We sell flying equipment by catalogue to film courses, university labs and small survey firms. They ask for a folding camera hexacopter, ready to fly, that one person can carry to a site and mend there.

1. Volume: 400 a year.
2. Payload: 3 kg under the aircraft, camera mount included. Customers' own trays clamp to two parallel 12 mm round bars at 155 mm centres; the aircraft must accept them.
3. Supply it with a stabilised mount for a cased action camera: 68 × 32 × 54 mm, 150 g, with two 3 mm lugs for an M5 screw. The pilot needs its live picture, and satellite position hold.
4. The camera must look from straight down to 25° above level, and keep its horizon with the aircraft banked 40°. The aircraft may turn itself to pan.
5. In flight, with the aircraft banked 30° and the camera looking straight down, no landing gear may show within 60° of the lens axis.
6. Power: customers' protected 22.2 V, 8 Ah packs, 126 × 120 × 30 mm, 1.05 kg. Hover for at least 10 minutes with the action camera.
7. Flying mass with pack and action camera: 6.5 kg at most. Width over the turning propellers: 1,350 mm at most.
8. Packed with its propellers off, it must fit a load space of 1,000 × 550 × 600 mm. One person folds the arms without tools.
9. It must survive a 3 g landing on level ground with full payload. Standing, with the camera level, it must clear 30 mm grass.
10. A broken arm or leg tube must be replaceable with hand tools, without waiting for glue.
11. Use is outdoors in dry weather, from grass or grit.

**Design reasoning**

**What the brief asks of the structure**

Positions run from the hub's centre, with the nose at −y and heights from the plane of the arms. By a count of pieces and wire, the flying mass is about 5.7 kg. The 3 kg payload replaces the gimbal and camera, about 0.8 kg, which gives 7.9 kg.
- Hover: 7.9 × 9.81 / 6 = 12.9 N per rotor.
- Landing at 3 g: 7.9 × 9.81 × 3 / 2 = 116 N per leg.

**Design decisions**

1. **Rotors: 381 mm propellers, 405 mm from the centre.** Neighbouring motors are then also 405 mm apart, which leaves 24 mm between tips and 1,191 mm overall. Propellers of 330 mm would need about 15% more hover power and use up the margin on flight time. Propellers of 432 mm would push the packed length to within about 30 mm of the limit. A 320 rpm/V motor gives 0.03 N m per ampere, so 0.45 N m at its rated 15 A. There I expect about 18.6 N per rotor, which is 1.4 times the full weight. Torque follows thrust, so hover at full payload takes 0.45 × 12.9 / 18.6 = 0.31 N m.

2. **Four arms fold flat; two stay fixed.** Unfolded, the frame is about 758 mm deep without propellers, and 550 mm is allowed. Arms folded downward would reach 370 mm below their pivots, but the hub stands only 287 mm above the floor. So the front and rear arms swing 60° in their own plane and lie beside the fixed side arms. The packed length is 867 mm.

3. **Thumb screws lock the folds.** Each folding tube sits in a two-part nylon socket on a post between two hub plates, 32 mm apart. Clips park the arm at both ends of its swing. A thumb screw then clamps the socket to a plate, and its collar drops into a hole there. Three turns free it. The socket's flats bear on the plates and carry the thrust moment.

4. **Phenolic laminate for plates and for all tubes but the skids.** It insulates under the power board, does not shade the aerials and is light. The price is stiffness: carbon laminate is about seven times as stiff. A 25 × 1 mm arm has I = 5,440 mm⁴. Full thrust 301 mm beyond the socket gives 18.6 × 301 × 12.5 / 5,440 = 13 MPa, which is low. With a modulus near 8 GPa the tip rises about 4 mm, and this needs flight testing.

5. **The legs lift.** Fixed legs would show about 42° from the lens axis in the banked view. Lifted level, they stay about 80° away.

6. **A toggle holds the landing load.** The foot is 209 mm outboard of its pivot, so a landing puts 116 × 0.209 = 24 N m on the leg. A servo on the pivot, with 2 N m peak, would be overrun. Instead a 10 mm crank pushes the leg through a 20 mm link and rests 8° past centre on a stop.
   - The link acts 19.4 mm from the pivot and carries 24.2 / 0.0194 = 1.25 kN.
   - That force runs into a 10 × 20 mm bronze bush, not into the servo. The mean pressure is 6 MPa, and several times that at the front edge, because the link stands ahead of the bush.
   - Lifting a 0.15 kg leg needs under 0.5 N m. The servo's rated 1 N m gives at least 1.6 N m through the linkage.

7. **Struts and skids.** Beyond its holder, the 25 mm strut sees 75 N × 287 mm = 21.5 N m, or 49 MPa. I expect about 100 MPa from the laminate. The skid's rubber ends stand only 0.05 mm lower than the tee, so on a flat floor the tee takes most of the blow. A landing on one skid end is worse: 116 N × 292 mm / 136 mm³ = 249 MPa. Laminate would break there, so the skids are carbon tube with mostly lengthwise fibres, from which I expect at least 500 MPa. Two aluminium beams tie the legs together and keep their moments out of the hub plate.

8. **Payload rails in rubber.** Two 12 mm tubes, 155 mm apart, lie in grommets. At 3 g each carries 44 N. The worst place is the front tip, 36.5 mm beyond its grommet: 1.6 N m, or 18 MPa. Once its lead is free, the gimbal comes off with four screws from below and leaves the rails for other trays.

9. **A two-axis direct-drive gimbal.** Geared servos would add backlash to the picture. Two like motors, 0.1 N m rated, turn roll and pitch. The camera sits 33.5 mm to one side of the roll axis to balance the pitch motor. With about 0.5 kg some 3 mm below the axis, roll needs roughly 0.015 N m. Eight silicone balls isolate the gimbal, and slack cable ties catch it if they pull out.

10. **Battery aft, compass high.** The pack lies on a raised deck behind the centre and balances the forward gimbal. The compass and satellite receiver stand on a mast 197 mm above the arms, away from leads that carry 92 A at full throttle.

**Making 400 a year**

- Plates: routed from 2 and 3 mm laminate. Tubes: sawn from stock, with only the struts cross-drilled.
- Clips (3,200 a year), socket halves (1,600 of each hand) and tees (800): moulded in nylon, with draft and even walls. The sockets and tees are glass-filled.
- Motor mounts, clamps, beams, holders and most gimbal fittings: milled from 6061 and anodised. Most inside corners suit a 6 mm cutter.
- The gimbal's damper plates: laser-cut 6061, which holds clinch nuts.
- Cranks: milled 7075, broached for the servo spline. Links: phosphor bronze, reamed. Leg pins: hardened shafting.
- Small round fittings: turned. Skid ends: pressed rubber. Holder for the power socket: sintered nylon. The power, gimbal and sensor boards are our own.
- Bought: motors, propellers, speed controllers, servos, flight electronics, radios, the pilot's handset and screen, dampers, standoffs, grommets, camera knuckles and fasteners.

**Leads**

- A supply pair and a signal pair run inside each arm to a speed controller under the motor mount.
- Two 16 mm² leads join the battery plug to the power board. That plug is the only hard disconnect.
- Gimbal leads are tied to the post and cross each axis in a free loop.

**Assembly and service**

1. Build each arm complete, then each leg with its cheeks, linkage and servo.
2. Fit posts, clips, beams, rail hangers and power board to the lower plate.
3. Lay in the arms, hang the legs and plug the leads into the power board while the hub is open.
4. Close the hub with the upper plate, then fit the thumb screws.
5. Slide in the rails, lift the gimbal between them and screw it on.
6. Add flight controller, mast, radios, deck and battery. Propellers go on last.

To change an arm, take off battery, deck, thumb screws and the telemetry radio, which covers one screw, then the 24 screws that hold the upper plate. Screws from below free the arm's clip or clamps.

**Check against the brief**

1. 400 a year: the processes suit it; not costed.
2. Payload 3 kg: not met with these rotors. Thrust is 1.4 times the weight, so it must be flown gently. A gust could still bring it down: motors and propellers must give about twice the weight, 2 × 12.9 = 26 N each. At full thrust they would draw about 90 × (26 / 18.6)^1.5 + 2 = 151 A, but the customers' packs are fused at 100 A, so full thrust must be held to bursts which that fuse bears; the aircraft's own fuses, leads, mass and flight time then have to be worked out again. Bars of 12 mm at 155 mm: met.
3. Action camera, live picture, position hold: met with the camera's own knuckle and bought units. The brief wants it ready to fly, so each aircraft is supplied with a handset that suits its receiver and a 5.8 GHz screen for the picture, both paired with it before it is sent out.
4. View: met with the nose level: 90° down, 30° up and 45° of roll each way. With the nose raised, the camera stops short of straight down; with it more than 30 − 25 = 5° down, as in forward flight, it stops short of 25° up. There the need is not met: the pitch range must be widened at both ends, and the cradle's clearance and leads worked out for it.
5. Landing gear out of view: met, at about 80°.
6. The pack fits. Hover: to be tested. Half thrust lifts 5.7 kg and draws about 90 × 0.5^1.5 + 2 = 34 A, at which 80% of the charge lasts 11 minutes; a full payload shortens that.
7. Mass: about 5.7 kg by count with these rotors, which leaves 0.8 kg for stronger ones; weigh the first one with them. Width: met, 1,191 mm.
8. Packed size: met, about 867 × 465 × 497 mm with the legs down. Folding needs no tools.
9. Landing at 3 g: to be tested. The camera clears the ground by 43 mm: met. On uneven ground it is not met: a landing on one skid end could break the strut's pinned joints, which could tip the aircraft with its propellers turning. A twist of 116 N × 306 mm × cos 50° = 23 N m would press the tee's 3 mm bolt into the strut's 1 mm wall with 23 N m / 24 mm / 3 mm², about 320 MPa, which is more than the laminate bears. The joints at tee and holder must be made stronger: the pins, the strut's wall and the nylon tee have to be worked out together, then tested with the skids on one skid end.
10. Tube repair: met. Every arm and leg tube is clamped, none is glued; the dab of silicone that steadies the leads in a side arm carries no load. To change a strut, the leg's front cheek comes off and the leg slides off its pivot, so that the strut's spring pin can be driven out.
11. Dry outdoor use: to be tested with grit, since motors and leg pivots are not sealed. Rain is excluded.

**Trade-offs I accept**

- The arms are flexible. If tests show trouble, carbon tube of the same size is the remedy.
- The gimbal has no yaw axis.
- The arms fold only with the legs down.

**Open points**

The model that follows still has:
- the weaker rotors: holds up release
- weak strut joints: hold up release
- a pitch range too short for a tilted nose: holds up release

design.py (build123d, millimetres) builds the pieces and their assembly, and ends with product, the parts list, where each made piece names the folder of its shop programs. Its other words: bodies: what moves as one, the first standing still; joins: how the copies of a body hold; joints: a tree, each at 0 in the pose drawn; stops: copies that meet at the end of a range; loops: pins that close a linkage; followers: pushed along until they touch; order: each copy with the way it comes from, and how far; show: about six seconds of the product at work; limbs: a latch, tab or flap that bends as part of its piece; yearly: how many are made in a year; spec: the ratings, loads, sizes and flows of such a product; drives: what moves each axis; tools: tool points with their payload; balances: it walks, flies, swims or balances; harnesses: wires and cables with their ends, holds and runs, cut to length. Part 1 of 4:

FILE: design.py
"""Folding camera hexacopter with retracting legs and a two-axis gimbal."""

from math import acos, atan2, ceil, cos, degrees, dist, radians, sin, sqrt, tan

from build123d import *


# Heights are measured from the plane of the arms. The nose points to -y.
HUB_HEIGHT = 287.2
PLATE = 2
CLEAR, LOOSE = 3.2, 3.4  # M3 clearance holes: drilled; moulded or cut by laser
PITCH = {2: 0.4, 3: 0.5, 4: 0.7}
LOCK_PITCH = PITCH[4]
SPLIT = 0.6  # each half of a split clamp stops this short of the middle
SLIT = 1.6
POST_D = 6
LEAD_IN = 0.5  # at the mouths of seats and bores
CUTTER_R = 3.2  # inside corners of milled pieces
DRAFT, MOULD_WALL = 1, 3  # moulded fittings

# Hub
HUB_GAP = 32
HUB_IN = HUB_GAP / 2
HUB_OUT = HUB_IN + PLATE
HUB_QUARTER = [(118, 23), (106, 30), (101, 46), (99, 83), (80, 85), (72, 96), (29, 121), (20, 110)]
LOWER_FRONT = [*HUB_QUARTER[:3], (99, 100), (65, 100), *HUB_QUARTER[-2:]]  # its ears carry the rail hangers
UPPER_FRONT = [*HUB_QUARTER[:-1], (18, 127)]  # its nose carries the receiver
LEAD_WINDOWS = [(-48, -16), (48, -16)]  # for the servo and accessory leads
HUB_OPENING, LEAD_ARCH = 46, (28, 46)  # the main lead arches up into the upper plate
HUB_WINDOW = [(58, 51), (90, 51), (90, 62), (84, 68), (64, 68)]
CLAMP_AT, CLAMP_THICK, CLAMP_BOLT, CLAMP_EAR = (60, 112), 6, 16.5, 12
PIVOT_R, FOLD = 63, 60
SOCKET_LENGTH, SOCKET_FLOOR, SOCKET_D, SOCKET_HALF, EAR_R, EAR_GAP = 41, 9, 30, HUB_IN - 0.2, 7, 18
SOCKET_BOLTS, SOCKET_BOSS_D, SOCKET_BOSS = [(x, y) for x in (12, 32) for y in (-CLAMP_BOLT, CLAMP_BOLT)], 7.4, 9.5
SOCKET_STEP = [(SOCKET_FLOOR - 2, SPLIT), (SOCKET_FLOOR - 3, SOCKET_HALF - MOULD_WALL)]  # its inner end, up to the ear
LOCK_R, LOCK_ANGLE, LOCK_COLLAR, LOCK_THREAD, LOCK_INSERT_D, LOCK_TURNS = 30, 43, 8, 8, 5, 3  # M4 thumb screw beside each socket
LOCK_NECK, LOCK_RING = 6, 4.4
WIRE_OFFSET = 6.2  # an arm's wires pass beside its pivot post
CLIP_AT, CLIP_THICK, CLIP_BOLTS, CLIP_MOUTH, CLIP_JAW, JAW_ROOT = 49, 14, (21, 29), 23.2, 2.8, (8, 11.5)
BOARD_HOLES, BOARD_THICK, BOARD_LIFT = 45, 1.6, 3  # the 45 mm square M3 board pattern
POWER_BOARD, POWER_CORNER = 84, 18
PACK_PADS, PACK_PAD_PITCH, PACK_PAD_D = (0, 6), 13, 6
INSERT_D, INSERT_LENGTH = 4, 6
INLET_Y, INLET_Z, INLET_BOLT, INLET, PLUG_LENGTH = 100, 4, 18, (26, 18, 13), 20  # two-pole socket with 8 mm contacts

# Arms; the mount's sizes run from the motor's axis
MOTOR_R = 405
TUBE_D, TUBE_WALL, TUBE_END = 25, 1, 372
FIXED_START = 56
FOLDING_START = PIVOT_R + SOCKET_FLOOR
FIXED, FOLDING, ORANGE = (0, 3), {1: -1, 2: 1, 4: -1, 5: 1}, (4, 5)  # arm numbers; the way each one folds
MOUNT_BACK, MOUNT_FRONT, MOUNT_HALF, MOUNT_RIBS = -70, -29, 14, (-64, -37)
NOSE_R, NOSE_AT, NOSE_TAPER, NOSE_ROUND, WAIST_AT, NECK_HALF = 26.5, 2, 20, 2, -18, 17
RIB_R, RIB_ROUND, SHOULDER_TOP = 4.2, 1, 10
PLATFORM_TOP, PLATFORM_UNDER, PLATFORM_FLOOR = 4, -1.5, 2.5
TRAY_UNDER, TRAY_THICK, TIP_POST, TIP_D = -9.5, 1.5, 23.5, 7.5
TRAY_ROOT, TRAY_STEM, TRAY_WINDOW = (-39, 21.5), -1, [(MOUNT_FRONT, 10), (-21.5, 10), (-7, 3)]  # the tray in plan
TROUGH_END = -24
ESC, ESC_AT, ESC_TIE = (48, 25, 9), -60, -76
PROP_D, PROP_PITCH, PROP_HUB, PROP_HOLES, PROP_CAP = 381, 140, 5, 12, 2  # 15 x 5.5 inch, 4 mm pilot and two M3
BLADE = [(7, 13, 4), (22, 17, 3.4), (45, 29, 3), (70, 35, 2.8), (105, 32, 2.4), (145, 24, 1.8), (175, 16, 1.3), (PROP_D / 2, 6, 0.8)]  # radius, chord, thickness

# Motors: 41 x 14 stators, four M3 on a 25 mm circle
MOTOR_D, MOTOR_HIGH, MOTOR_PCD = 46, 34, 25
STATOR_D, STATOR_HIGH, STATOR_BORE, STATOR_AT, SLOTS, POLES, AIR_GAP = 41, 14, 14, 9, 24, 22, 0.3
GIMBAL_MOTOR_HIGH, GIMBAL_BAND, GIMBAL_SHAFT, GIMBAL_SHAFT_OUT, SHAFT_FLAT = 35, (13, 28), 5, 15, 2

# Legs, as (x, z) on the right side
LEG_Y, LEG_PIVOT, LEG_SPLAY, LEG_LENGTH = -23.5, (119, -30), 40, 325  # a lifted strut lies between the side arm and a folded one
LEG_LIFT = 90 - LEG_SPLAY
HOLDER_WIDE, HOLDER_HALF, HOLDER_LENGTH, STRUT_START, STRUT_SHORT = 28.6, 14.5, 38, 7, 21
PINCH_SCREW, PINCH_HALF, SAW_D, SAW_END = (33, -17.8), 7, 40, (18, -31.5)  # the holder's clamp, and the saw that slits it
STRUT_PIN_AT, STRUT_PIN_D, STRUT_PIN_LENGTH = 19, 3, 28  # a spring pin through holder and strut
SKID_D, SKID_LENGTH, SKID_FRONT, CAP_D, CAP_LENGTH, CAP_FLOOR = 12, 450, -168, 16.5, 14, 2
TEE_SLEEVE, TEE_NOSE, TEE_BOLT = 27, 7.5, 33
TEE_HIGH, TEE_WALL, TEE_CLAMP_BOLT, TEE_SEAT = 48, 2.2, 11.5, 3.6
CHEEK_EDGE = [(106, -17), (110, -2), (125, 10), (137, 2), (144, -17), (147, -32), (157, -48), (126, -74), (114, -57), (108, -44)]
CHEEK_WINDOW, CHEEK_SLOTS, CHEEK_SLOT = [(117, -22), (139, -26), (127, 1)], [(126, -41), (135, -53)], (18, 7)
REAR_CHEEK_EDGE = [(142, -28), (162, -31), (162, -50), (148, -55), (126, -74), (106, -51)]
CHEEK_FRONT, CHEEK_REAR, CHEEK = -38, 19, 3  # the cheeks' inner faces and thickness
BEAM_THICK, BEAM_DEEP, BEAM_END, BEAM_UNDER, SKID_WALL = 7, 13, 105.5, -41.5, 2
BEAM_SCREWS, HANGER_SCREWS, CHEEK_SCREWS = (52, 95), (64, 91), [(101.5, -24), (101.5, -36), (64.5, -37)]
LEVER, LEVER_ANGLE, THROW, LINK, TOGGLE_ANGLE, PAST_CENTRE = 22, 48, 10, 20, 20, 8  # with the leg down, the crank lies past centre on its stop
# The link carries eleven times the foot's load: 1.3 kN in a 3 g landing with the rated payload.
LINK_THICK, LINK_WIDE, LINK_EYE, LINK_PLAY, RUNNING = 3, 14, 8, 0.1, 0.05
LEG_PIN_D, LEG_PIN_BORE, LEG_PIN_END = 8, 8.03, 6  # ground h6 shafting
HOUSING_THICK, CRANK_BUSH_D = 17, 12  # for an ISO 3547 bush
CRANK_THICK, CRANK_WIDE, CRANK_HUB, CRANK_HIGH, CRANK_SINK, CRANK_SINK_D, CRANK_STOP_HIGH = 7.5, 12, 10, 31, 6, 6.2, 6
SERVO, SERVO_HOLES, SERVO_OFFSET, SERVO_POST, SERVO_TAB = (40, 20, 37), (48, 10), 10, 14, 10  # standard servo
SPLINE_D, SPLINE_ROOT, SPLINE_TEETH, SPLINE_LENGTH = 6, 5.5, 25, 4  # the 25T servo spline
SPLINE_PILOT, CHIP_ROOM = 5.6, 0.3  # the crank's socket is broached to just short of its flat floor
WRAP_WIDE, WRAP_THICK, WRAP_ON_ARM, WRAP_ON_STRUT = 19, 0.6, 200, 70  # turns of tape on the right arm and strut

# Payload rails and dampers
RAIL_D, RAIL_X, RAIL_Z, RAIL_FRONT, RAIL_LENGTH = 12, 155 / 2, -31, -126, 165  # 12 mm rails, 155 apart
GROMMET_D, GROMMET_SEAT, GROMMET_LIP, HANGER_Y = 16, 18, 2, -93
RAIL_CLAMPS, RAIL_CLAMP_THICK, RAIL_CLAMP_SCREW, RAIL_CLAMP_LUG = (-118, 34), 10, 10, 12
CARRIER_HALF, CLINCH_HOLE = RAIL_X - RAIL_D / 2 - 1, 4.2  # the carriers pass between the rails
DAMPER_D, DAMPER_HIGH, DAMPER_NECK, DAMPER_Z = 19, 12, 9, -29
DAMPER_X, DAMPER_Y = (-49, -28, 28, 49), (-155, 36)
DAMPER_BUTTON, TETHER_SLACK = 1.5, 5
CARRIER_UNDER = DAMPER_Z + DAMPER_HIGH / 2
FLOAT_TOP = DAMPER_Z - DAMPER_HIGH / 2
FLOAT_UNDER = FLOAT_TOP - PLATE

# Gimbal
GIMBAL_Z, PITCH_Y, CAMERA_X = -188, -90, -33.5  # the camera balances the pitch motor about the roll axis
POST_Y, POST_GAP, POST_DEEP, POST_SCREW = 8, 20, 20, 5.5
POST_HEAD_Z, POST_FOOT_Z, POST_RUNGS = -50, -148, (-72, -122)
MOTOR_SEAT = 4
ROLL_SEAT_Y = POST_Y - POST_DEEP / 2 + MOTOR_SEAT
ROLL_TUBE_Y, ROLL_LEFT, ROLL_RIGHT, ROLL_ARM_THICK = -20, -126.5, 56.5, 7
ROLL_HUB_WIDE, ROLL_HUB_LENGTH, ROLL_CAP_HIGH, ROLL_BOLT, ROLL_SET = 14, 15.5, 8, 9.5, 11.5
CRADLE_HALF, CRADLE_TOP, CRADLE_BOTTOM, CRADLE_DEEP, CORNER, CORNER_SCREW = 71, 52, -23, 24, 8, 8
PITCH_HUB_D, PITCH_HUB_LENGTH, PITCH_HUB_SCREW, PITCH_HUB_SET, PITCH_BUSH_D = 15, 11, 5, 7, 8
CAMERA_SCREW, CAMERA_FLANGE, KNUCKLES, FINGER, FINGER_GAP, KNUCKLE_R = 17, 5, (32, 12), 3, 3.3, 7.5  # action camera knuckles for M5
CASE, CASE_TOP, LENS = (68, 32, 54), 1, (-11, -33)
GIMBAL_BOARD, GIMBAL_BOARD_AT = 56, (18, -88)
SENSOR_BOARD, SENSOR_X, TAPE = (32, 20), 45, 1

# On top of the hub
DECK, DECK_Y = (132, 124), 58
DECK_POSTS = [(-50, 27), (50, 27), (-INLET_BOLT, INLET_Y), (INLET_BOLT, INLET_Y)]
DECK_UNDER = HUB_OUT + HUB_GAP
BATTERY, BATTERY_Y, BATTERY_PAD, STRAPS, STRAP_WIDE = (126, 120, 30), 60, 5, (46, 80), 20
PAD_CORNER, PAD_HOLE = 4, 8  # foam pads
BATTERY_UNDER = DECK_UNDER + PLATE + BATTERY_PAD
PILOT, PILOT_DAMPERS, PILOT_NECK = (38, 52, 14), (54, 48), 7  # flight controller
PILOT_UNDER = HUB_OUT + DAMPER_HIGH + PLATE
MAST_Y, MAST_D, MAST_FOOT, MAST_SEAT, MAST_HEAD, MAST_SET, PUCK_UNDER, PUCK_D = -60, 4, 30, 16, 22, 23, 197, 50
VIDEO, VIDEO_AT, AERIAL_X, AERIAL_LENGTH = (22, 12, 62), (-52, -54, 60), 7, 87
BRACKET_THICK, BRACKET_HIGH, BRACKET_FOOT, BRACKET_BOLTS = 2, 84, 28, [(-5.5, 22), (5.5, 22)]
RECEIVER, RECEIVER_AT, RECEIVER_BAY, RECEIVER_PORTS = (32, 20, 15), (0, -116), 6, (-9, 0, 9)
LAMP_AT, LAMP_D, LAMP_BASE, LAMP_GLOBE, LAMP_HIGH = (-89, -74), 18, 10, 9, 20
TELEMETRY, TELEMETRY_AT = (30, 8, 10), (-41, -52, 29)
WHIP_AT, WHIP_D, WHIP_LENGTH, WHIP_RISE = (11, -9, 6.5), 3.5, 50, 24  # the telemetry radio's aerial
BUZZER_AT, BUZZER_D, BUZZER_HIGH = (22.5, -117), 9.6, 9
BUTTON_AT, BUTTON_D, BUTTON_HIGH = (43, -99), 12, 11
QUARTER_WAVE = 31  # at 2.44 GHz
ACCESSORY_PLUG, ACCESSORY_AT = (6.5, 4, 15), (-122, 8, -122)  # a spare 12 V plug hangs on its lead

UP, DOWN = (0, 0, 1), (0, 0, -1)
RIGHT, LEFT, AFT, FORE = (1, 0, 0), (-1, 0, 0), (0, 1, 0), (0, -1, 0)
ON = (Align.CENTER, Align.CENTER, Align.MIN)
CUT = Mode.SUBTRACT
SIDES = (1, -1)


def polar(start, length, angle):
    return start[0] + length * cos(radians(angle)), start[1] + length * sin(radians(angle))


def grid(wide, deep, x=0, y=0):
    return [(x + i * wide / 2, y + j * deep / 2) for i in SIDES for j in SIDES]


def both_sides(half):
    """An outline from its half at +y."""
    return half + [(x, -y) for x, y in reversed(half)]


def both_hands(half):
    """An outline from its half at +x."""
    return half + [(-x, y) for x, y in reversed(half)]


LEG_ANGLE = LEG_SPLAY - 90
LEVER_PIN = polar(LEG_PIVOT, LEVER, LEG_ANGLE - LEVER_ANGLE)
CRANK_PIN = polar(LEVER_PIN, LINK, TOGGLE_ANGLE)
CRANK_ANGLE = 180 + TOGGLE_ANGLE + PAST_CENTRE
CRANK_AXIS = polar(CRANK_PIN, -THROW, CRANK_ANGLE)
CRANK_STOP = polar(polar(CRANK_AXIS, THROW - 2, CRANK_ANGLE), (CRANK_WIDE + POST_D) / 2, CRANK_ANGLE + 90)
CHEEK_POST = polar(polar(LEG_PIVOT, 33, LEG_ANGLE), HOLDER_HALF + POST_D / 2 + 0.5, LEG_ANGLE - 90)
SERVO_SCREWS = grid(*SERVO_HOLES, CRANK_AXIS[0] - SERVO_OFFSET, CRANK_AXIS[1])
HOLDER_REAR = LEG_Y + HOLDER_WIDE / 2
CRANK_FRONT = HOLDER_REAR + LINK_THICK + 2 * LINK_PLAY
LINK_Y = (HOLDER_REAR + CRANK_FRONT) / 2
HOUSING_FRONT = CHEEK_REAR - HOUSING_THICK
SERVO_FRONT = CHEEK_REAR + CHEEK + SERVO_POST - SERVO_TAB
MOTOR_HOLES = [polar((0, 0), MOTOR_PCD / 2, 45 + 90 * k) for k in range(4)]


def crank_travel():
    """Degrees through which the crank turns to lift the leg level."""
    pin = polar(LEG_PIVOT, LEVER, LEG_ANGLE - LEVER_ANGLE + LEG_LIFT)
    span = dist(pin, CRANK_AXIS)
    toward = degrees(atan2(pin[1] - CRANK_AXIS[1], pin[0] - CRANK_AXIS[0])) % 360
    return round(CRANK_ANGLE - toward + degrees(acos((span**2 + THROW**2 - LINK**2) / (2 * span * THROW))), 1)


# Places in the hub's frame that the plates are drilled for
SPOKES = [Rot(0, 0, 60 * i) for i in range(6)]
PIVOTS = [SPOKES[i] * Pos(PIVOT_R, 0, 0) for i in FOLDING]
SOCKETS = [p * Rot(90 - 90 * way, 0, 0) for p, way in zip(PIVOTS, FOLDING.values())]
LOCKS = [p * Pos(polar((0, 0), LOCK_R, -way * LOCK_ANGLE)) for p, way in zip(PIVOTS, FOLDING.values())]
LOCK_SIDES = [1 if i in ORANGE else -1 for i in FOLDING]  # the front screws stand on top; the rear ones hang below, clear of the deck
CLIPS = [p * Pos(CLIP_AT, 0, 0) * Rot(90 + 90 * way, 0, 0) for p, way in zip(PIVOTS, FOLDING.values())]
CLIPS += [p * Rot(0, 0, FOLD * way) * Pos(CLIP_AT, 0, 0) * Rot(90 - 90 * way, 0, 0) for p, way in zip(PIVOTS, FOLDING.values())]
CLAMPS = [SPOKES[i] * Pos(x, 0, 0) * Rot(0, 0, turn + 60 * i) for i in FIXED for x, turn in zip(CLAMP_AT, (0, 180))]
CLIP_HOLES = [tuple((p * Pos(0, y, 0)).position)[:2] for p in CLIPS for y in CLIP_BOLTS]
CLAMPS_ABOVE, CLAMPS_BELOW = ([tuple((p * Pos(0, s * CLAMP_BOLT, 0)).position)[:2] for p in CLAMPS] for s in SIDES)
PIVOT_HOLES = [tuple(p.position)[:2] for p in PIVOTS]
BEAM_Y = (CHEEK_FRONT + BEAM_THICK / 2, CHEEK_REAR - BEAM_THICK / 2)
BEAM_HOLES = [(s * x, y) for s in SIDES for y in BEAM_Y for x in BEAM_SCREWS]
HANGER_HOLES = [(s * x, HANGER_Y + BEAM_THICK / 2) for s in SIDES for x in HANGER_SCREWS]
GIMBAL_DAMPERS = [(x, y) for y in DAMPER_Y for x in DAMPER_X]
CARRIER_HOLES = [(s * (RAIL_X - RAIL_CLAMP_LUG), y) for s in SIDES for y in RAIL_CLAMPS]
POST_HEAD_HOLES = grid(33, 2 * POST_SCREW)


# ---------------------------------------------------------------- features

def boss(at, along, d, length, mode=Mode.ADD):
    with Locations(Plane(at, z_dir=along)):
        Cylinder(d / 2, length, align=ON, mode=mode)


def bore(at, along, d, depth):
    boss(at, along, d, depth, CUT)


def lead_in(at, along, d):
    with Locations(Plane(at, z_dir=along)):
        Cone(d / 2 + LEAD_IN, d / 2 - LEAD_IN, 2 * LEAD_IN, align=ON, mode=CUT)


def seat(at, along, d, depth, through=False):
    """A bore that another piece enters, with a lead-in at each open end."""
    bore(at, along, d, depth)
    lead_in(at, along, d)
    if through:
        lead_in(Vector(at) + Vector(along) * depth, -Vector(along), d)


def tap(at, along, depth, d=3, beyond=2):
    """A tapped hole, with its core drilled on beyond the thread."""
    bore(at, along, d, depth)
    bore(at, along, d - PITCH[d], depth + beyond)


def grommet_seat(x, y):
    """A hole through a beam or hanger, recessed on both sides for the grommet's lips."""
    bore((x, y, -BEAM_THICK / 2), UP, GROMMET_D, BEAM_THICK)
    for s in SIDES:
        bore((x, y, s * BEAM_THICK / 2), (0, 0, -s), GROMMET_SEAT, GROMMET_LIP)


def block(x, y, z, mode=Mode.ADD):
    """A box between pairs of coordinates."""
    with Locations((sum(x) / 2, sum(y) / 2, sum(z) / 2)):
        Box(abs(x[1] - x[0]), abs(y[1] - y[0]), abs(z[1] - z[0]), mode=mode)


def outline(points, radius=0, inside=0):
    """A face through the points, with its corners rounded; inside corners may take a larger radius, for the cutter."""
    if sum(a[0] * b[1] - b[0] * a[1] for a, b in zip(points, points[1:] + points[:1])) < 0:
        points = points[::-1]
    face = Face(Wire.make_polygon(points))
    for a, b, c in zip(points[-1:] + points[:-1], points, points[1:] + points[:1]):
        hollow = (b[0] - a[0]) * (c[1] - b[1]) < (b[1] - a[1]) * (c[0] - b[0])
        if size := max(radius, inside * hollow):
            face = face.fillet_2d(size, [face.vertices().sort_by_distance(b)[0]])
    return face


def holes(points, d=CLEAR):
    with Locations(*points):
        Circle(d / 2, mode=CUT)


def windows(points, wide, deep, radius=3, angle=0):
    with Locations(*points):
        RectangleRounded(wide, deep, radius, rotation=angle, mode=CUT)


def turned(profile, mode=Mode.ADD):
    """Revolves (radius, z) points about z."""
    revolve(Plane.XZ * outline(profile), Axis.Z, mode=mode)


def drafted(at, along, d, length, mode=Mode.ADD):
    """A moulded boss; d is at its root."""
    with Locations(Plane(at, z_dir=along)):
        Cone(d / 2, d / 2 - length * tan(radians(DRAFT)), length, align=ON, mode=mode)


def tube(d, length, wall=TUBE_WALL):
    with BuildPart() as part:
        with BuildSketch():
            Circle(d / 2)
            Circle(d / 2 - wall, mode=CUT)
        extrude(amount=length)
    return part.part


def post(length, thread=8):
    """A round spacer, tapped M3 at both ends."""
    with BuildPart() as part:
        Cylinder(POST_D / 2, length, align=ON)
        chamfer(part.edges().filter_by(GeomType.CIRCLE), 0.3)
        tap((0, 0, 0), UP, thread)
        tap((0, 0, length), DOWN, thread)
    return part.part


# ---------------------------------------------------------------- hub

def hub_sketch(front, side):
    """What both hub plates share; side is 1 for the upper one."""
    with BuildSketch() as sketch:
        add(outline(both_hands([(x, -y) for x, y in reversed(front)] + HUB_QUARTER), 3))
        Circle(HUB_OPENING / 2, mode=CUT)
        for i, j in grid(2, 2):
            add(outline([(i * x, j * y) for x, y in HUB_WINDOW], 3), mode=CUT)
        windows([(0, 79)], 24, 18)
        windows([(s * 86, 0) for s in SIDES], 34, 18)
        holes(CLIP_HOLES + PIVOT_HOLES + DECK_POSTS[2:])
        for pivot, (i, sense), lock_side in zip(PIVOT_HOLES, FOLDING.items(), LOCK_SIDES):
            if lock_side == side:  # the lock's shank runs in the slot; its collar drops into either end
                spread, midway, folded = (polar(pivot, LOCK_R, 60 * i + sense * (turn - LOCK_ANGLE)) for turn in (0, FOLD / 2, FOLD))
                SlotArc(Edge.make_three_point_arc(spread, midway, folded), 4.8, mode=CUT)
                holes([spread, folded], LOCK_COLLAR + 0.5)
    return sketch.sketch


def make_lower_plate():
    shared = hub_sketch(LOWER_FRONT, -1)
    with BuildPart() as part:
        with BuildSketch():
            add(shared)
            holes(CLAMPS_BELOW + BEAM_HOLES + HANGER_HOLES + grid(BOARD_HOLES, BOARD_HOLES))
            windows(LEAD_WINDOWS, 11, 14)
        extrude(amount=PLATE)
    return part.part


def make_upper_plate():
    shared = hub_sketch(UPPER_FRONT, 1)
    with BuildPart() as part:
        with BuildSketch():
            add(shared)
            holes(CLAMPS_ABOVE + DECK_POSTS[:2] + [(0, MAST_Y)] + [(VIDEO_AT[0] + x, VIDEO_AT[1] + VIDEO[1] / 2 + y) for x, y in BRACKET_BOLTS])
            holes(grid(*PILOT_DAMPERS), PILOT_NECK)
            windows([(0, LEAD_ARCH[1] / 2)], *LEAD_ARCH, 6)
        extrude(amount=PLATE)
    return part.part


def make_arm_clamp():
    """Half of a split clamp; the tube lies along z. Its tapped side takes the other half's screw and the plate's."""
    side = CLAMP_BOLT + 4
    with BuildPart() as part:
        with BuildSketch():
            add(outline([(-side, SPLIT), (side, SPLIT), (side, HUB_IN), (-7, HUB_IN), (-11, CLAMP_EAR), (-side, CLAMP_EAR)], 1, CUTTER_R))
            Circle(TUBE_D / 2, mode=CUT)
        extrude(amount=CLAMP_THICK / 2, both=True)
        bore((-CLAMP_BOLT, 0, 0), AFT, CLEAR, HUB_IN)
        tap((CLAMP_BOLT, SPLIT, 0), AFT, HUB_IN - SPLIT)
    return part.part


def make_arm_clip():
    """The tube lies along x and snaps in from -y, past a ramp on each jaw, at 1.4% strain. The foot is cored from both sides."""
    barb = sqrt((TUBE_D + 0.2)**2 - CLIP_MOUTH**2) / 2
    half, inner, outer, heel = CLIP_THICK / 2, TUBE_D / 2 + 0.1, TUBE_D / 2 + CLIP_JAW, CLIP_BOLTS[1] + 4.5
    lean, flange, flank = half * tan(radians(DRAFT)), HUB_IN - CLIP_JAW, Plane((half, 0, 0), AFT, LEFT)
    foot = outline(both_sides([(JAW_ROOT[0] - 1, HUB_IN - 4), (JAW_ROOT[0] + 3, HUB_IN), (heel, HUB_IN)]))
    mouth = outline(both_sides([(0, CLIP_MOUTH / 2 + lean), (-barb - 0.5, CLIP_MOUTH / 2 + lean), (-barb - 2.1, inner + 0.2), (-barb - 2.1, HUB_IN), (-HUB_IN, HUB_IN)]))
    with BuildPart() as pocket:
        extrude(flank * outline(both_sides([(outer, 3), (12, 9.5), (12, flange), (heel + 5, flange)]), 1.5), half - CLIP_JAW / 2, taper=DRAFT)
        fillet(pocket.edges().group_by(Axis.X)[0], 1)
    with BuildPart() as part:
        drafted((0, 0, 0), RIGHT, 2 * outer, half)
        extrude(Plane.YZ * foot, half, taper=DRAFT)
        drafted((half, 0, 0), LEFT, 2 * (inner + lean), half, CUT)
        extrude(flank * mouth, half, taper=DRAFT, mode=CUT)
        add(pocket.part, mode=CUT)
        for s in SIDES:
            with BuildSketch(Plane.XY.offset(s * (HUB_IN - 1))):
                with Locations((0, sum(CLIP_BOLTS) / 2)):
                    SlotCenterToCenter(CLIP_BOLTS[1] - CLIP_BOLTS[0], 2 * INSERT_D, rotation=90)
            extrude(amount=-s * (INSERT_LENGTH + 2))
        mirror(about=Plane.YZ)
        for y in CLIP_BOLTS:
            for s in SIDES:
                bore((0, y, s * HUB_IN), (0, 0, -s), INSERT_D, INSERT_LENGTH + 1)
    return part.part


def make_arm_socket():
    """Half of the clamp on a folding tube, which lies along x. Its ear turns on a hub post, its flat slides on a plate, and the wires pass under the ear.

    Its bolts bear on bosses that run into the shell."""
    lug, bolt, under = polar((0, 0), LOCK_R, -LOCK_ANGLE), SOCKET_BOLTS[-1], SOCKET_STEP[1][1]
    lip, lean = TUBE_D / 2 - TUBE_WALL - 0.2, SOCKET_HALF * tan(radians(DRAFT))
    with BuildPart() as part:
        boss((0, 0, 0), RIGHT, SOCKET_D, SOCKET_LENGTH)
        with BuildSketch(Plane.XY.offset(under)):
            SlotCenterPoint((SOCKET_LENGTH / 2, 0), (0, 0), 2 * EAR_R)
        extrude(amount=MOULD_WALL, taper=DRAFT)
        with BuildSketch(Plane.XY.offset(SPLIT)):
            add(outline(both_sides([(SOCKET_FLOOR - 1.5, bolt[1] + 4), (bolt[0] + 4, bolt[1] + 4)]), 4))
        extrude(amount=MOULD_WALL, taper=DRAFT)
        with BuildSketch(Plane.XY.offset(SPLIT)):
            for x, y in SOCKET_BOLTS[::2]:
                SlotCenterPoint((x, 0), (x, y), SOCKET_BOSS_D)
        extrude(amount=SOCKET_BOSS, taper=DRAFT)
        drafted((*lug, SPLIT), UP, 2 * LOCK_INSERT_D + 0.6, SOCKET_HALF - SPLIT)
        with BuildSketch(Plane.XY.offset(SPLIT)):
            with Locations((lug[0], lug[1] / 2)):
                Rectangle(MOULD_WALL + 0.6, -lug[1])
        extrude(amount=EAR_GAP / 2, taper=DRAFT)
        side = [*SOCKET_STEP, (-EAR_R - 1, under), (-EAR_R - 1, HUB_IN), (SOCKET_LENGTH - lean, HUB_IN), (SOCKET_LENGTH, SPLIT)]
        extrude(Plane.XZ * outline(side), SOCKET_D, both=True, mode=Mode.INTERSECT)
        revolve(outline([(0, 0), (0, lip), (SOCKET_FLOOR - 0.1, lip), (SOCKET_FLOOR, TUBE_D / 2), (SOCKET_LENGTH, TUBE_D / 2), (SOCKET_LENGTH, 0)]), Axis.X, mode=CUT)
        drafted((0, 0, under), DOWN, POST_D + 4.5, under - EAR_GAP / 2)
        seat((0, 0, SOCKET_HALF), DOWN, POST_D + 0.25, SOCKET_HALF - EAR_GAP / 2, through=True)
        bore((*lug, SOCKET_HALF), DOWN, LOCK_INSERT_D, LOCK_THREAD)
        drafted((*lug, 0), UP, LOCK_INSERT_D - 0.3, SOCKET_HALF, CUT)
        for x, y in SOCKET_BOLTS:
            drafted((x, y, 0), UP, LOOSE + 0.4, SPLIT + SOCKET_BOSS, CUT)
    return part.part


def make_socket_cap():
    return mirror(make_arm_socket(), Plane.XY)


def make_lock_ring():
    """Under the thumb screw's head, it lets the screw squeeze a hub plate against the socket."""
    with BuildPart() as part:
        Cylinder(6.5, LOCK_RING, align=ON)
        seat((0, 0, LOCK_RING), DOWN, LOCK_COLLAR - 0.1, LOCK_RING)
    return part.part


def make_hub_post():
    return post(HUB_GAP, 10)


def make_board_spacer():
    return tube(POST_D, BOARD_LIFT, (POST_D - CLEAR) / 2)


def make_inlet_holder():
    with BuildPart() as part:
        with BuildSketch(Plane.XY.offset(-HUB_IN)):
            SlotCenterToCenter(2 * INLET_BOLT, 9)
        extrude(amount=HUB_IN + INLET_Z + INLET[2] / 2 + 2.5)
        with Locations((0, 0, INLET_Z)):
            Box(INLET[0] + 0.2, 10, INLET[2] + 0.2, mode=CUT)
        block((-10, 10), (-5, 5), (-8, -HUB_IN), CUT)
        for s in SIDES:
            bore((s * INLET_BOLT, 0, -HUB_IN), UP, INSERT_D, HUB_GAP)
    return part.part


def connector_body(length):
    """Two bevelled edges key it."""
    with BuildPart() as part:
        Box(INLET[0], length, INLET[2])
        chamfer(part.edges().filter_by(Axis.Y).group_by(Axis.X)[0], 2.5)
    return part.part


def make_power_inlet():
    return connector_body(INLET[1])


def make_battery_plug():
    return connector_body(PLUG_LENGTH)


def make_power_board():
    with BuildPart() as part:
        with BuildSketch() as sketch:
            Rectangle(POWER_BOARD, POWER_BOARD)
            chamfer(sketch.vertices(), POWER_CORNER)
            holes(grid(BOARD_HOLES, BOARD_HOLES))
            holes([polar(PACK_PADS, s * PACK_PAD_PITCH / 2, 0) for s in SIDES], PACK_PAD_D)
        extrude(amount=BOARD_THICK)
    return part.part


# ---------------------------------------------------------------- arms

def make_fixed_tube():
    return tube(TUBE_D, TUBE_END - FIXED_START)


def make_folding_tube():
    return tube(TUBE_D, TUBE_END - FOLDING_START)


def clamp_sketch(half=MOUNT_HALF, end=None):
    """The mount's clamp in plan, with a round rib at each screw; a neck of this half width may run on to an end."""
    (inner, outer), crest = MOUNT_RIBS, CLAMP_BOLT + RIB_R
    root = outer + 3 + (MOUNT_FRONT - outer - 3) * (crest - half) / (crest - MOUNT_HALF)
    corners = [(MOUNT_BACK, crest), (inner + 3, crest), (inner + 7, MOUNT_HALF), (outer - 7, MOUNT_HALF), (outer - 3, crest), (outer + 3, crest), (root, half)]
    return outline(both_sides(corners + [(end, half)] * bool(end)), RIB_R)


def nose_sketch():
    """The motor's platform in plan: a round nose whose flanks run in toward the clamp."""
    flank = polar((NOSE_AT, 0), NOSE_R, 90 + NOSE_TAPER)
    root = polar(flank, NOSE_R / 1.5, 180 + NOSE_TAPER)
    with BuildSketch() as sketch:
        with BuildLine():
            Polyline(both_sides([flank, root]))
            ThreePointArc(flank, (NOSE_AT + NOSE_R, 0), (flank[0], -flank[1]))
        make_face()
    return sketch.sketch


def make_upper_mount():
    """All six are levelled on a flat jig before their clamps are drawn tight."""
    nose = nose_sketch()
    with BuildPart() as part:
        extrude(Pos(0, 0, PLATFORM_UNDER) * nose, PLATFORM_TOP - PLATFORM_UNDER, UP)
        fillet(part.edges().filter_by(Plane.XY).filter_by(Axis.Y, reverse=True), NOSE_ROUND)
        block((MOUNT_FRONT + 0.5, WAIST_AT), (-NECK_HALF, NECK_HALF), (PLATFORM_UNDER, PLATFORM_TOP))
        with BuildSketch():
            with Locations(*((WAIST_AT - 10, s * (NECK_HALF + 10)) for s in SIDES)):
                RectangleRounded(20, 20, CUTTER_R)
        extrude(amount=MOUNT_HALF, both=True, mode=CUT)
        extrude(Pos(0, 0, SPLIT) * clamp_sketch(NECK_HALF, TROUGH_END), SHOULDER_TOP - SPLIT)
        extrude(Pos(0, 0, SPLIT) * clamp_sketch(), MOUNT_HALF - SPLIT)
        fillet(part.edges().group_by(Axis.Z)[-1], RIB_ROUND)
        with BuildSketch():
            with Locations((MOUNT_FRONT + 8.25, 0)):
                RectangleRounded(16.5, TUBE_D + 0.4, CUTTER_R)  # the wires pass here
            Circle(5)
            with Locations(*MOTOR_HOLES):
                Circle(CLEAR / 2)
        extrude(amount=MOUNT_HALF, both=True, mode=CUT)
        bore((0, 0, PLATFORM_TOP - PLATFORM_FLOOR), DOWN, 39, 6)
        bore((MOUNT_BACK, 0, 0), RIGHT, TUBE_D, TROUGH_END - MOUNT_BACK)
        block((MOUNT_BACK, TROUGH_END), (-TUBE_D / 2, TUBE_D / 2), (PLATFORM_UNDER, 0), CUT)
        tap((TIP_POST, 0, PLATFORM_UNDER), UP, PLATFORM_TOP - PLATFORM_UNDER)
        for x in MOUNT_RIBS:
            for s in SIDES:
                bore((x, s * CLAMP_BOLT, 0), UP, CLEAR, MOUNT_HALF)
    return part.part


def make_lower_mount():
    """Its thin tray forks round the wires and runs on as a narrow stem, which props the platform's tip."""
    with BuildPart() as part:
        extrude(Pos(0, 0, -MOUNT_HALF) * clamp_sketch(), MOUNT_HALF - SPLIT)
        fillet(part.edges().group_by(Axis.Z)[0], RIB_ROUND)
        with BuildSketch(Plane.XY.offset(TRAY_UNDER)):
            add(outline(both_sides([TRAY_ROOT, (TRAY_STEM, TIP_D / 2), (TIP_POST + TIP_D / 2, TIP_D / 2)]), TIP_D / 2 - 0.1, 20))
            add(outline(both_sides(TRAY_WINDOW), CUTTER_R), mode=CUT)
        extrude(amount=TRAY_THICK)
        bore((MOUNT_BACK, 0, 0), RIGHT, TUBE_D, TROUGH_END - MOUNT_BACK)
        bore((TIP_POST, 0, TRAY_UNDER), UP, CLEAR, TRAY_THICK)
        for x in MOUNT_RIBS:
            for s in SIDES:
                tap((x, s * CLAMP_BOLT, -SPLIT), DOWN, 8, beyond=6)
    return part.part


def make_tip_spacer():
    return tube(TIP_D, PLATFORM_UNDER - TRAY_UNDER - TRAY_THICK, (TIP_D - CLEAR) / 2)


def propeller(hand):
    """Two twisted blades along x; hand 1 lifts when it turns anticlockwise from above."""
    sections = []
    for r, chord, thick in BLADE:
        twist = min(degrees(atan2(PROP_PITCH, radians(360) * r)), 0.6 * (r - BLADE[0][0]))
        nose, tail = (r, hand * 0.45 * chord, 0), (r, -hand * 0.55 * chord, 0)
        faces = [Edge.make_three_point_arc(nose, (r, 0, 0.58 * thick), tail), Edge.make_three_point_arc(tail, (r, 0, -0.42 * thick), nose)]
        sections.append(Pos(0, 0, PROP_HUB / 2) * Rot(hand * twist, 0, 0) * Face(Wire(faces)))
    with BuildPart() as part:
        blade = loft(sections)
        add(blade.rotate(Axis.Z, 180))
        Cylinder(10.5, PROP_HUB, align=ON)
        bore((0, 0, PROP_HUB), UP, 21, 2)
        bore((0, 0, 0), UP, 4.05, PROP_HUB)
        for s in SIDES:
            bore((s * PROP_HOLES / 2, 0, 0), UP, CLEAR, PROP_HUB)
    return part.part


def make_left_propeller():
    return propeller(1)


def make_right_propeller():
    return propeller(-1)


def make_propeller_cap():
    with BuildPart() as part:
        with BuildSketch():
            Circle(10.5)
            holes([(0, 0)], 4.2)
            holes([(s * PROP_HOLES / 2, 0) for s in SIDES])
        extrude(amount=PROP_CAP)
    return part.part


def make_speed_controller():
    with BuildPart() as part:
        Box(*ESC)
        fillet(part.edges().filter_by(Axis.X), 3)
    return part.part


def make_controller_tie():
    """A cable tie round the arm and its speed controller."""
    under = MOUNT_HALF + ESC[2]
    with BuildPart() as part:
        with BuildSketch(Plane.YZ):
            for more, mode in ((1, Mode.ADD), (0, CUT)):
                half = TUBE_D / 2 + more
                loop = outline(both_hands([(half, -under - more), (half, 0)]))
                add(loop.fillet_2d(3 + more, loop.vertices().group_by(Axis.Y)[0]), mode=mode)
                Circle(half, mode=mode)
        extrude(amount=1.8, both=True)
        block((-2.5, 2.5), (8, 12), (-under - 0.5, -under - 5))
        block((-1.8, 1.8), (9.5, 10.5), (-under - 5, -under - 11))
    return part.part


def make_tape_wrap():
    return tube(TUBE_D + 2 * WRAP_THICK, WRAP_WIDE, WRAP_THICK - 0.03)  # less its first coat of adhesive


# ---------------------------------------------------------------- bought motors, from their mounting face

def motor_base(profile, stator_at, bearing_d, bearing_wide):
    top = stator_at + STATOR_HIGH
    with BuildPart() as part:
        turned(profile)
        Cylinder(STATOR_BORE / 2, top, align=ON)
        bore((0, 0, 0), UP, bearing_d - 1.4, top)
        bore((0, 0, 0), UP, bearing_d, bearing_wide)
        bore((0, 0, top), DOWN, bearing_d, bearing_wide)
        for x, y in MOTOR_HOLES:
            bore((x, y, 0), UP, 3, 5)
        with BuildSketch():
            with PolarLocations(15, 3, -90, 270):
                SlotOverall(10, 5, rotation=90)
        extrude(amount=5, mode=CUT)
    return part.part


def magnet_ring(start, end, magnets_at):
    """The steel can with its magnets."""
    inner = STATOR_D / 2 + AIR_GAP
    turned([(MOTOR_D / 2 - 1, start), (MOTOR_D / 2, start), (MOTOR_D / 2, end), (MOTOR_D / 2 - 1, end)])
    with Locations((0, 0, magnets_at)), PolarLocations(inner + 0.7, POLES):
        Box(1.4, 4.6, STATOR_HIGH, align=ON)


def make_motor_base():
    return motor_base([(0, 0), (21.5, 0), (22.5, 1), (22.5, 4.5), (0, 4.5)], STATOR_AT, 9, 4)


def make_stator():
    with BuildPart() as part:
        with BuildSketch():
            Circle(12)
            with PolarLocations(15.6, SLOTS):
                Rectangle(8.4, 1.6)
            with PolarLocations(STATOR_D / 2 - 0.6, SLOTS):
                Rectangle(1, 4)
            Circle(STATOR_BORE / 2, mode=CUT)
        extrude(amount=STATOR_HIGH)
    return part.part


def make_winding():
    """A coil on each tooth, joined by the ring of their leads."""
    with BuildPart() as part:
        with Locations((0, 0, STATOR_HIGH / 2)), PolarLocations(16.2, SLOTS):
            Box(6, 3.3, STATOR_HIGH + 4)
            Box(6, 1.6, STATOR_HIGH, mode=CUT)
        turned([(14, -2.6), (16, -2.6), (16, -1.5), (14, -1.5)])
    return part.part


def make_motor_bearing():
    return tube(9, 4, 2.5)  # 684


def make_motor_bell():
    rim = MOTOR_D / 2
    with BuildPart() as part:
        turned([(2, 27), (rim - 1, 27), (rim - 1, 25), (rim - 0.4, 25), (rim, 25.6), (rim, 29), (rim - 3, 32), (10.5, 33), (10.5, MOTOR_HIGH), (2, MOTOR_HIGH)])
        with Locations((0, 0, 26)), PolarLocations(15.5, 8):
            Cylinder(3.8, 8, align=ON, mode=CUT)
        magnet_ring(5.2, 25, STATOR_AT)
        for s in SIDES:
            bore((s * PROP_HOLES / 2, 0, MOTOR_HIGH), DOWN, 3, 6.5)
    return part.part


def make_motor_shaft():
    """With its circlip below the lower bearing and its spacer above the upper one."""
    top = STATOR_AT + STATOR_HIGH
    with BuildPart() as part:
        boss((0, 0, -2), UP, 4, MOTOR_HIGH + 6)
        boss((0, 0, -0.1), DOWN, 6, 0.6)
        boss((0, 0, top + 0.1), UP, 5.5, 27 - top - 0.1)
    return part.part


def make_gimbal_motor_base():
    rim = MOTOR_D / 2
    return motor_base([(0, 0), (18, 0), (rim, 7), (rim, GIMBAL_BAND[0] - 0.6), (rim - 1.5, GIMBAL_BAND[0] - 0.6), (rim - 1.5, 8), (19, 5), (0, 5)], GIMBAL_BAND[0], 11, 5)


def make_gimbal_bearing():
    return tube(11, 5, 3)  # 685


def make_gimbal_motor_can():
    with BuildPart() as part:
        magnet_ring(*GIMBAL_BAND, GIMBAL_BAND[0])
    return part.part


def make_gimbal_motor_cap():
    rim, seat = MOTOR_D / 2, GIMBAL_BAND[1]
    with BuildPart() as part:
        turned([(GIMBAL_SHAFT / 2, seat - 0.9), (3.4, seat - 0.9), (5, 32), (rim - 1, 32), (rim - 1, seat), (rim, seat), (rim, 33), (rim - 2, GIMBAL_MOTOR_HIGH), (GIMBAL_SHAFT / 2, GIMBAL_MOTOR_HIGH)])
        with Locations((0, 0, 31)), PolarLocations(14, 6):
            Cylinder(4, 5, align=ON, mode=CUT)
    return part.part


def make_gimbal_shaft():
    with BuildPart() as part:
        boss((0, 0, -GIMBAL_SHAFT_OUT), UP, GIMBAL_SHAFT, GIMBAL_SHAFT_OUT + GIMBAL_MOTOR_HIGH)
        chamfer(part.edges().filter_by(GeomType.CIRCLE), 0.3)
        boss((0, 0, -0.1), DOWN, 7, 0.6)
        block((-3, 3), (SHAFT_FLAT, 3), (-GIMBAL_SHAFT_OUT, -5), CUT)
    return part.part


# ---------------------------------------------------------------- legs; flat pieces are drawn in the hub's (x, z)

def make_leg_beam():
    """It ties the two legs together, so that their landing moments cancel and stay out of the hub plate."""
    with BuildPart() as part:
        with BuildSketch():
            add(outline(both_hands([(BEAM_END, -HUB_OUT), (BEAM_END, BEAM_UNDER), (60, BEAM_UNDER), (55, -HUB_OUT - BEAM_DEEP)]), 2, CUTTER_R))
            holes([(s * (PIVOT_HOLES[0][0] + CLIP_AT), 6 - HUB_OUT) for s in SIDES], 16)  # room for a clip's screw head
        extrude(amount=BEAM_THICK / 2, both=True)
        for s in SIDES:
            grommet_seat(s * RAIL_X, RAIL_Z)
            for x, z in CHEEK_SCREWS:
                tap((s * x, z, BEAM_THICK / 2), DOWN, BEAM_THICK)
            for x in BEAM_SCREWS:
                tap((s * x, -HUB_OUT, 0), FORE, 7)
    return part.part


def make_front_cheek():
    """A tall windowed plate; its peak stands between the side arm and the folded one."""
    heel = CHEEK_SCREWS[0][0] - 4
    with BuildPart() as part:
        with BuildSketch():
            add(outline([(heel, BEAM_UNDER + 2), (heel, -HUB_OUT - 3.5), *CHEEK_EDGE], 4))
            add(outline(CHEEK_WINDOW, 3), mode=CUT)
            windows(CHEEK_SLOTS, *CHEEK_SLOT, 2.5, LEG_SPLAY)
            holes(CHEEK_SCREWS[:2] + [CHEEK_POST])
            holes([LEG_PIVOT], LEG_PIN_END)
        extrude(amount=CHEEK / 2, both=True)
    return part.part


def make_rear_cheek():
    """It carries the crank's housing and the servo."""
    top = -HUB_OUT - 2
    with BuildPart() as part:
        with BuildSketch():
            add(outline([(60, BEAM_UNDER), (60, top), (132, top), *REAR_CHEEK_EDGE, (102, BEAM_UNDER)], 3))
            holes([(RAIL_X, RAIL_Z)], RAIL_D + 2)
            holes(CHEEK_SCREWS + SERVO_SCREWS + [CHEEK_POST, CRANK_STOP])
            holes([LEG_PIVOT], LEG_PIN_END)
            holes([CRANK_AXIS], CRANK_BUSH_D + 0.1)
        extrude(amount=CHEEK / 2, both=True)
    return part.part


def holder_blank():
    pin, (screw, lug) = polar((0, 0), LEVER, LEVER_ANGLE), PINCH_SCREW
    with BuildPart() as part:
        with BuildSketch() as sketch:
            add(outline([(-7, -5), (4, -HOLDER_HALF), (HOLDER_LENGTH, -HOLDER_HALF), (HOLDER_LENGTH, HOLDER_HALF), (pin[0] + 10, HOLDER_HALF), (pin[0] + 3, pin[1] + 5.5), (pin[0] - 4, pin[1] + 5.5), (3, HOLDER_HALF - 1), (-7, 5)]))
            fillet(sketch.vertices().filter_by(lambda v: v.X < HOLDER_LENGTH - 1), 6.5)
        extrude(amount=HOLDER_WIDE / 2, both=True)
        with BuildSketch():
            add(outline([(screw - 16, 0), (screw - 16, -HOLDER_HALF), (screw - 10, -HOLDER_HALF), (screw - 3, lug - 3.5), (HOLDER_LENGTH, lug - 3.5), (HOLDER_LENGTH, 0)], 0, 6.5))
        extrude(amount=PINCH_HALF, both=True)
        seat((HOLDER_LENGTH, 0, 0), LEFT, TUBE_D + RUNNING, HOLDER_LENGTH - STRUT_START)
        seat((0, 0, -HOLDER_WIDE / 2), UP, LEG_PIN_BORE, HOLDER_WIDE, through=True)
        seat((*pin, -HOLDER_WIDE / 2), UP, POST_D, HOLDER_WIDE, through=True)
        bore((STRUT_PIN_AT, 0, -HOLDER_WIDE / 2), UP, STRUT_PIN_D, HOLDER_WIDE)
    return part.part


def make_leg_holder():
    """It turns about z; the strut runs along x in a slit socket, which one screw draws shut. A cross pin keeps the strut from turning."""
    blank = holder_blank()
    with BuildPart() as part:
        add(blank)
        with BuildSketch():
            SlotCenterPoint((HOLDER_LENGTH, SAW_END[1]), SAW_END, SAW_D)
        extrude(amount=SLIT / 2, both=True, mode=CUT)
        bore((*PINCH_SCREW, 0), UP, CLEAR, PINCH_HALF)
        tap((*PINCH_SCREW, 0), DOWN, PINCH_HALF)
    return part.part


def make_leg_pin():
    """It is plain where it bends, and its ends are stepped into the cheeks."""
    span, end, step = CHEEK_REAR - CHEEK_FRONT, LEG_PIN_END / 2 - 0.05, CHEEK - 0.2
    with BuildPart() as part:
        turned(both_sides([(r, span / 2 + z) for r, z in [(0, step), (end - 0.3, step), (end, step - 0.3), (end, 0), (LEG_PIN_D / 2 - 0.2, 0), (LEG_PIN_D / 2, -0.4)]]))
        for s in SIDES:
            tap((0, 0, s * (span / 2 + step)), (0, 0, -s), 9, d=4, beyond=2.5)
    return part.part


def make_leg_spacer():
    return tube(LEG_PIN_D + 4, HOUSING_FRONT - HOLDER_REAR - 0.2, 1.9)


def make_crank_housing():
    """It holds the leg's pin and the crank's bush, so that the link's force closes in metal and stays off the servo."""
    with BuildPart() as part:
        with BuildSketch():
            for centre, d in ((LEG_PIVOT, LEG_PIN_D), (CRANK_AXIS, CRANK_BUSH_D), (CRANK_STOP, CLEAR)):
                with Locations(centre):
                    Circle(d / 2 + 2.8)
            make_hull()
            holes([(Vector(LEG_PIVOT) + Vector(CRANK_AXIS)) / 2], 10)
            holes([CRANK_STOP])
        extrude(amount=HOUSING_THICK / 2, both=True)
        for centre, d in ((LEG_PIVOT, LEG_PIN_D), (CRANK_AXIS, CRANK_BUSH_D)):
            seat((*centre, -HOUSING_THICK / 2), UP, d, HOUSING_THICK, through=True)
    return part.part


def make_crank_bush():
    """Its end stands in the rear cheek as a dowel."""
    return tube(CRANK_BUSH_D, HOUSING_THICK + CHEEK, (CRANK_BUSH_D - CRANK_HUB) / 2)


def make_cheek_post():
    return post(CHEEK_REAR - CHEEK_FRONT)


def short_post(length):
    """A round spacer, tapped M3 right through."""
    with BuildPart() as part:
        Cylinder(POST_D / 2, length, align=ON)
        chamfer(part.edges().filter_by(GeomType.CIRCLE), 0.3)
        tap((0, 0, 0), UP, length)
    return part.part


def make_servo_post():
    return short_post(SERVO_POST)


def make_crank_stop():
    return short_post(CRANK_STOP_HIGH)


def link_blank():
    with BuildPart() as part:
        with BuildSketch():
            with Locations((LINK / 2, 0)):
                SlotCenterToCenter(LINK, LINK_WIDE)
            holes([(0, 0), (LINK, 0)], LINK_EYE - 1)
        extrude(amount=LINK_THICK / 2, both=True)
    return part.part


def make_leg_link():
    blank = link_blank()
    with BuildPart() as part:
        add(blank)
        for x in (0, LINK):
            seat((x, 0, -LINK_THICK / 2), UP, LINK_EYE, LINK_THICK, through=True)
    return part.part


def make_lever_pin():
    """Pressed into the holder up to its shoulder; its head keeps the link on."""
    tight, free, head = POST_D / 2 + 0.015, (LINK_EYE - RUNNING) / 2, CRANK_FRONT - HOLDER_REAR
    with BuildPart() as part:
        turned([(0, -10), (tight - 0.3, -10), (tight, -9.4), (tight, 0), (free, 0), (free, head), (4.75, head), (4.75, head + 2), (0, head + 2)])
    return part.part


def spline(play=0):
    return [polar((0, 0), ((SPLINE_D, SPLINE_ROOT)[k % 2] - play) / 2, 180 * k / SPLINE_TEETH) for k in range(2 * SPLINE_TEETH)]

def crank_blank():
    with BuildPart() as part:
        with BuildSketch():
            with Locations((THROW / 2 - 0.5, 0)):
                SlotCenterToCenter(THROW - 1, CRANK_WIDE)
        extrude(amount=CRANK_THICK)
        boss((0, 0, 0), UP, CRANK_HUB - RUNNING, CRANK_HIGH)
        boss((THROW, 0, 0), DOWN, LINK_EYE - RUNNING, LINK_THICK)
        bore((0, 0, 0), UP, CRANK_SINK_D, CRANK_SINK)  # the link passes over the screw's head
        bore((0, 0, 0), UP, CLEAR, CRANK_HIGH)
        bore((0, 0, CRANK_HIGH), DOWN, SPLINE_PILOT, SPLINE_LENGTH)
    return part.part


def make_leg_crank():
    """Journal, web and pin are one piece; the centre screw seats its socket's floor on the servo's spline, which holds the web clear of the housing."""
    blank = crank_blank()
    with BuildPart() as part:
        add(blank)
        extrude(Pos(0, 0, CRANK_HIGH) * outline(spline()), CHIP_ROOM - SPLINE_LENGTH, mode=CUT)
    return part.part


def make_servo():
    """The output points to -z from the case's face at z = 0."""
    with BuildPart() as part:
        with BuildSketch():
            with Locations((SERVO_OFFSET, 0)):
                RectangleRounded(*SERVO[:2], 2)
        extrude(amount=SERVO[2])
        with BuildSketch(Plane.XY.offset(SERVO_TAB)):
            with Locations((SERVO_OFFSET, 0)):
                RectangleRounded(55, 18, 2)
            holes(grid(*SERVO_HOLES, SERVO_OFFSET), LOOSE)
        extrude(amount=2.5)
        bore((0, 0, 0), UP, SPLINE_D + 0.1, 8)
    return part.part


def make_servo_output():
    rim, end = SPLINE_D / 2, -5
    with BuildPart() as part:
        extrude(outline(spline(0.04)), end)
        turned([(rim - LEAD_IN, end), (rim, end), (rim, end + LEAD_IN)], CUT)
        boss((0, 0, 0), UP, SPLINE_D, 8)
        bore((0, 0, end), UP, 3, 7)
    return part.part


def make_strut():
    blank = tube(TUBE_D, LEG_LENGTH - STRUT_START - STRUT_SHORT)
    with BuildPart() as part:
        add(blank)
        bore((-TUBE_D / 2, 0, LEG_LENGTH - STRUT_START - TEE_BOLT), RIGHT, CLEAR, TUBE_D)
        bore((0, -TUBE_D / 2, STRUT_PIN_AT - STRUT_START), AFT, CLEAR, TUBE_D)
    return part.part


def make_strut_pin():
    """ISO 8752, 3.4 across when free and drawn nearly closed. Its ends lie below the holder's faces, clear of cheek and link."""
    blank = tube(STRUT_PIN_D + 0.03, STRUT_PIN_LENGTH, 0.6)
    with BuildPart() as part:
        add(blank)
        chamfer(part.edges().filter_by(GeomType.CIRCLE).group_by(SortBy.RADIUS)[-1], 0.3)
        block((-0.15, 0.15), (0, STRUT_PIN_D), (0, STRUT_PIN_LENGTH), CUT)
    return part.part


def make_skid():
    return tube(SKID_D, SKID_LENGTH, SKID_WALL)


def tee_hollow():
    """The tee is cored from its top; two prongs run on down beside the bolt."""
    wide, floor = TUBE_D - 2 * TUBE_WALL - 2 * TEE_WALL, SKID_D / 2 + TEE_WALL
    with BuildPart() as part:
        drafted((0, 0, TEE_HIGH + 15), DOWN, wide + 0.8, TEE_HIGH + 15 - floor)
        fillet(part.edges().sort_by(Axis.Z)[0], 1)
        extrude(Plane.YZ * outline(both_hands([(5.5, 0), (5, TEE_CLAMP_BOLT + 5.5)]), 4), wide, both=True, mode=CUT)
    return part.part


def tee_pocket():
    """A recess evens out the wall; its hexagon traps an M3 nut, or takes the screw's head."""
    with BuildPart() as part:
        with BuildSketch(Plane((TEE_SEAT, 0, TEE_CLAMP_BOLT), AFT, RIGHT)):
            RegularPolygon(2.85, 6, major_radius=False)
        extrude(amount=TUBE_D, taper=-DRAFT)
        with BuildSketch(Plane((SKID_D / 2 + 1.5, 0, TEE_CLAMP_BOLT - 3.5), AFT, RIGHT)):
            RectangleRounded(9, 14, 4)
        extrude(amount=TUBE_D, taper=-DRAFT)
        boss((0, 0, TEE_CLAMP_BOLT), RIGHT, CLEAR, TEE_SEAT)
    return part.part


def tee_blank():
    rim, spigot, half = TUBE_D / 2, TUBE_D / 2 - TUBE_WALL - 0.15, TEE_SLEEVE / 2
    hollow, pocket, lean = tee_hollow(), tee_pocket(), half * tan(radians(DRAFT))
    with BuildPart() as part:
        with BuildSketch(Plane.XZ):
            with BuildLine():
                RadiusArc((rim, TEE_NOSE), (0, TEE_NOSE - rim), rim)
                Polyline((rim, TEE_NOSE), (rim, STRUT_SHORT), (spigot, STRUT_SHORT), (spigot, TEE_HIGH - 1.5), (spigot - LEAD_IN, TEE_HIGH), (0, TEE_HIGH), (0, TEE_NOSE - rim))
            make_face()
        revolve(axis=Axis.Z)
        for s in SIDES:
            drafted((0, 0, 0), (0, s, 0), SKID_D + 2 * TEE_WALL, half)
        for s in SIDES:
            drafted((0, s * half, 0), (0, -s, 0), SKID_D - 0.3, half, CUT)
        add([hollow, pocket, pocket.rotate(Axis.Z, 180)], mode=CUT)
        extrude(outline(both_hands([(SPLIT + lean, -half), (SPLIT, 0), (SPLIT + lean, half)])), TEE_HIGH, mode=CUT)
    return part.part


def make_tee():
    """A slit collar round the skid, which lies along y; the lower bolt draws it shut. Its spigot stands in the strut, pinned by the upper bolt."""
    blank = tee_blank()
    with BuildPart() as part:
        add(blank)
        seat((0, TEE_SLEEVE / 2, 0), FORE, SKID_D, TEE_SLEEVE, through=True)
        bore((-TUBE_D / 2, 0, TEE_BOLT), RIGHT, CLEAR, TUBE_D)
    return part.part


def make_skid_cap():
    with BuildPart() as part:
        Cylinder(CAP_D / 2, CAP_LENGTH, align=ON)
        fillet(part.edges().sort_by(Axis.Z)[0], 2.5)
        seat((0, 0, CAP_LENGTH), DOWN, SKID_D - 0.3, CAP_LENGTH - CAP_FLOOR)
    return part.part


def make_skid_plug():
    """It closes the skid's plain rear end; its thin rim stands level with the front cap."""
    stem = SKID_D / 2 - SKID_WALL + 0.15
    with BuildPart() as part:
        turned([(0, 0), (CAP_D / 2, 0), (CAP_D / 2, CAP_FLOOR), (stem, CAP_FLOOR), (stem, CAP_LENGTH - 1), (stem - LEAD_IN, CAP_LENGTH), (2.2, CAP_LENGTH), (2, CAP_FLOOR), (0, CAP_FLOOR)])
        fillet(part.edges().sort_by(Axis.Z)[0], 1)
    return part.part


# ---------------------------------------------------------------- rails and dampers

def make_rail():
    return tube(RAIL_D, RAIL_LENGTH)


def make_rail_plug():
    """Bonded into the rail's rear end. Its flange keeps the rail clamp on."""
    spigot = RAIL_D / 2 - TUBE_WALL - 0.05
    with BuildPart() as part:
        turned([(0, -2), (GROMMET_SEAT / 2 + 1.5, -2), (GROMMET_SEAT / 2 + 1.5, 0), (spigot, 0), (spigot, 11.5), (spigot - LEAD_IN, 12), (0, 12)])
        bore((0, 0, -2), UP, 7, 14)
    return part.part


def make_rail_hanger():
    top, screw, ring = -HUB_OUT - RAIL_Z, RAIL_X - HANGER_SCREWS[0], GROMMET_SEAT / 2 + 2.5
    with BuildPart() as part:
        with BuildSketch() as sketch:
            add(outline(both_hands([(5, -ring), (screw + 3.5, 1), (screw + 3.5, top)])))
            fillet(sketch.vertices().filter_by(lambda v: v.Y < top - 1), 8)
        extrude(amount=BEAM_THICK / 2, both=True)
        grommet_seat(0, 0)
        for s in SIDES:
            tap((s * screw, top, 0), FORE, 7)
    return part.part
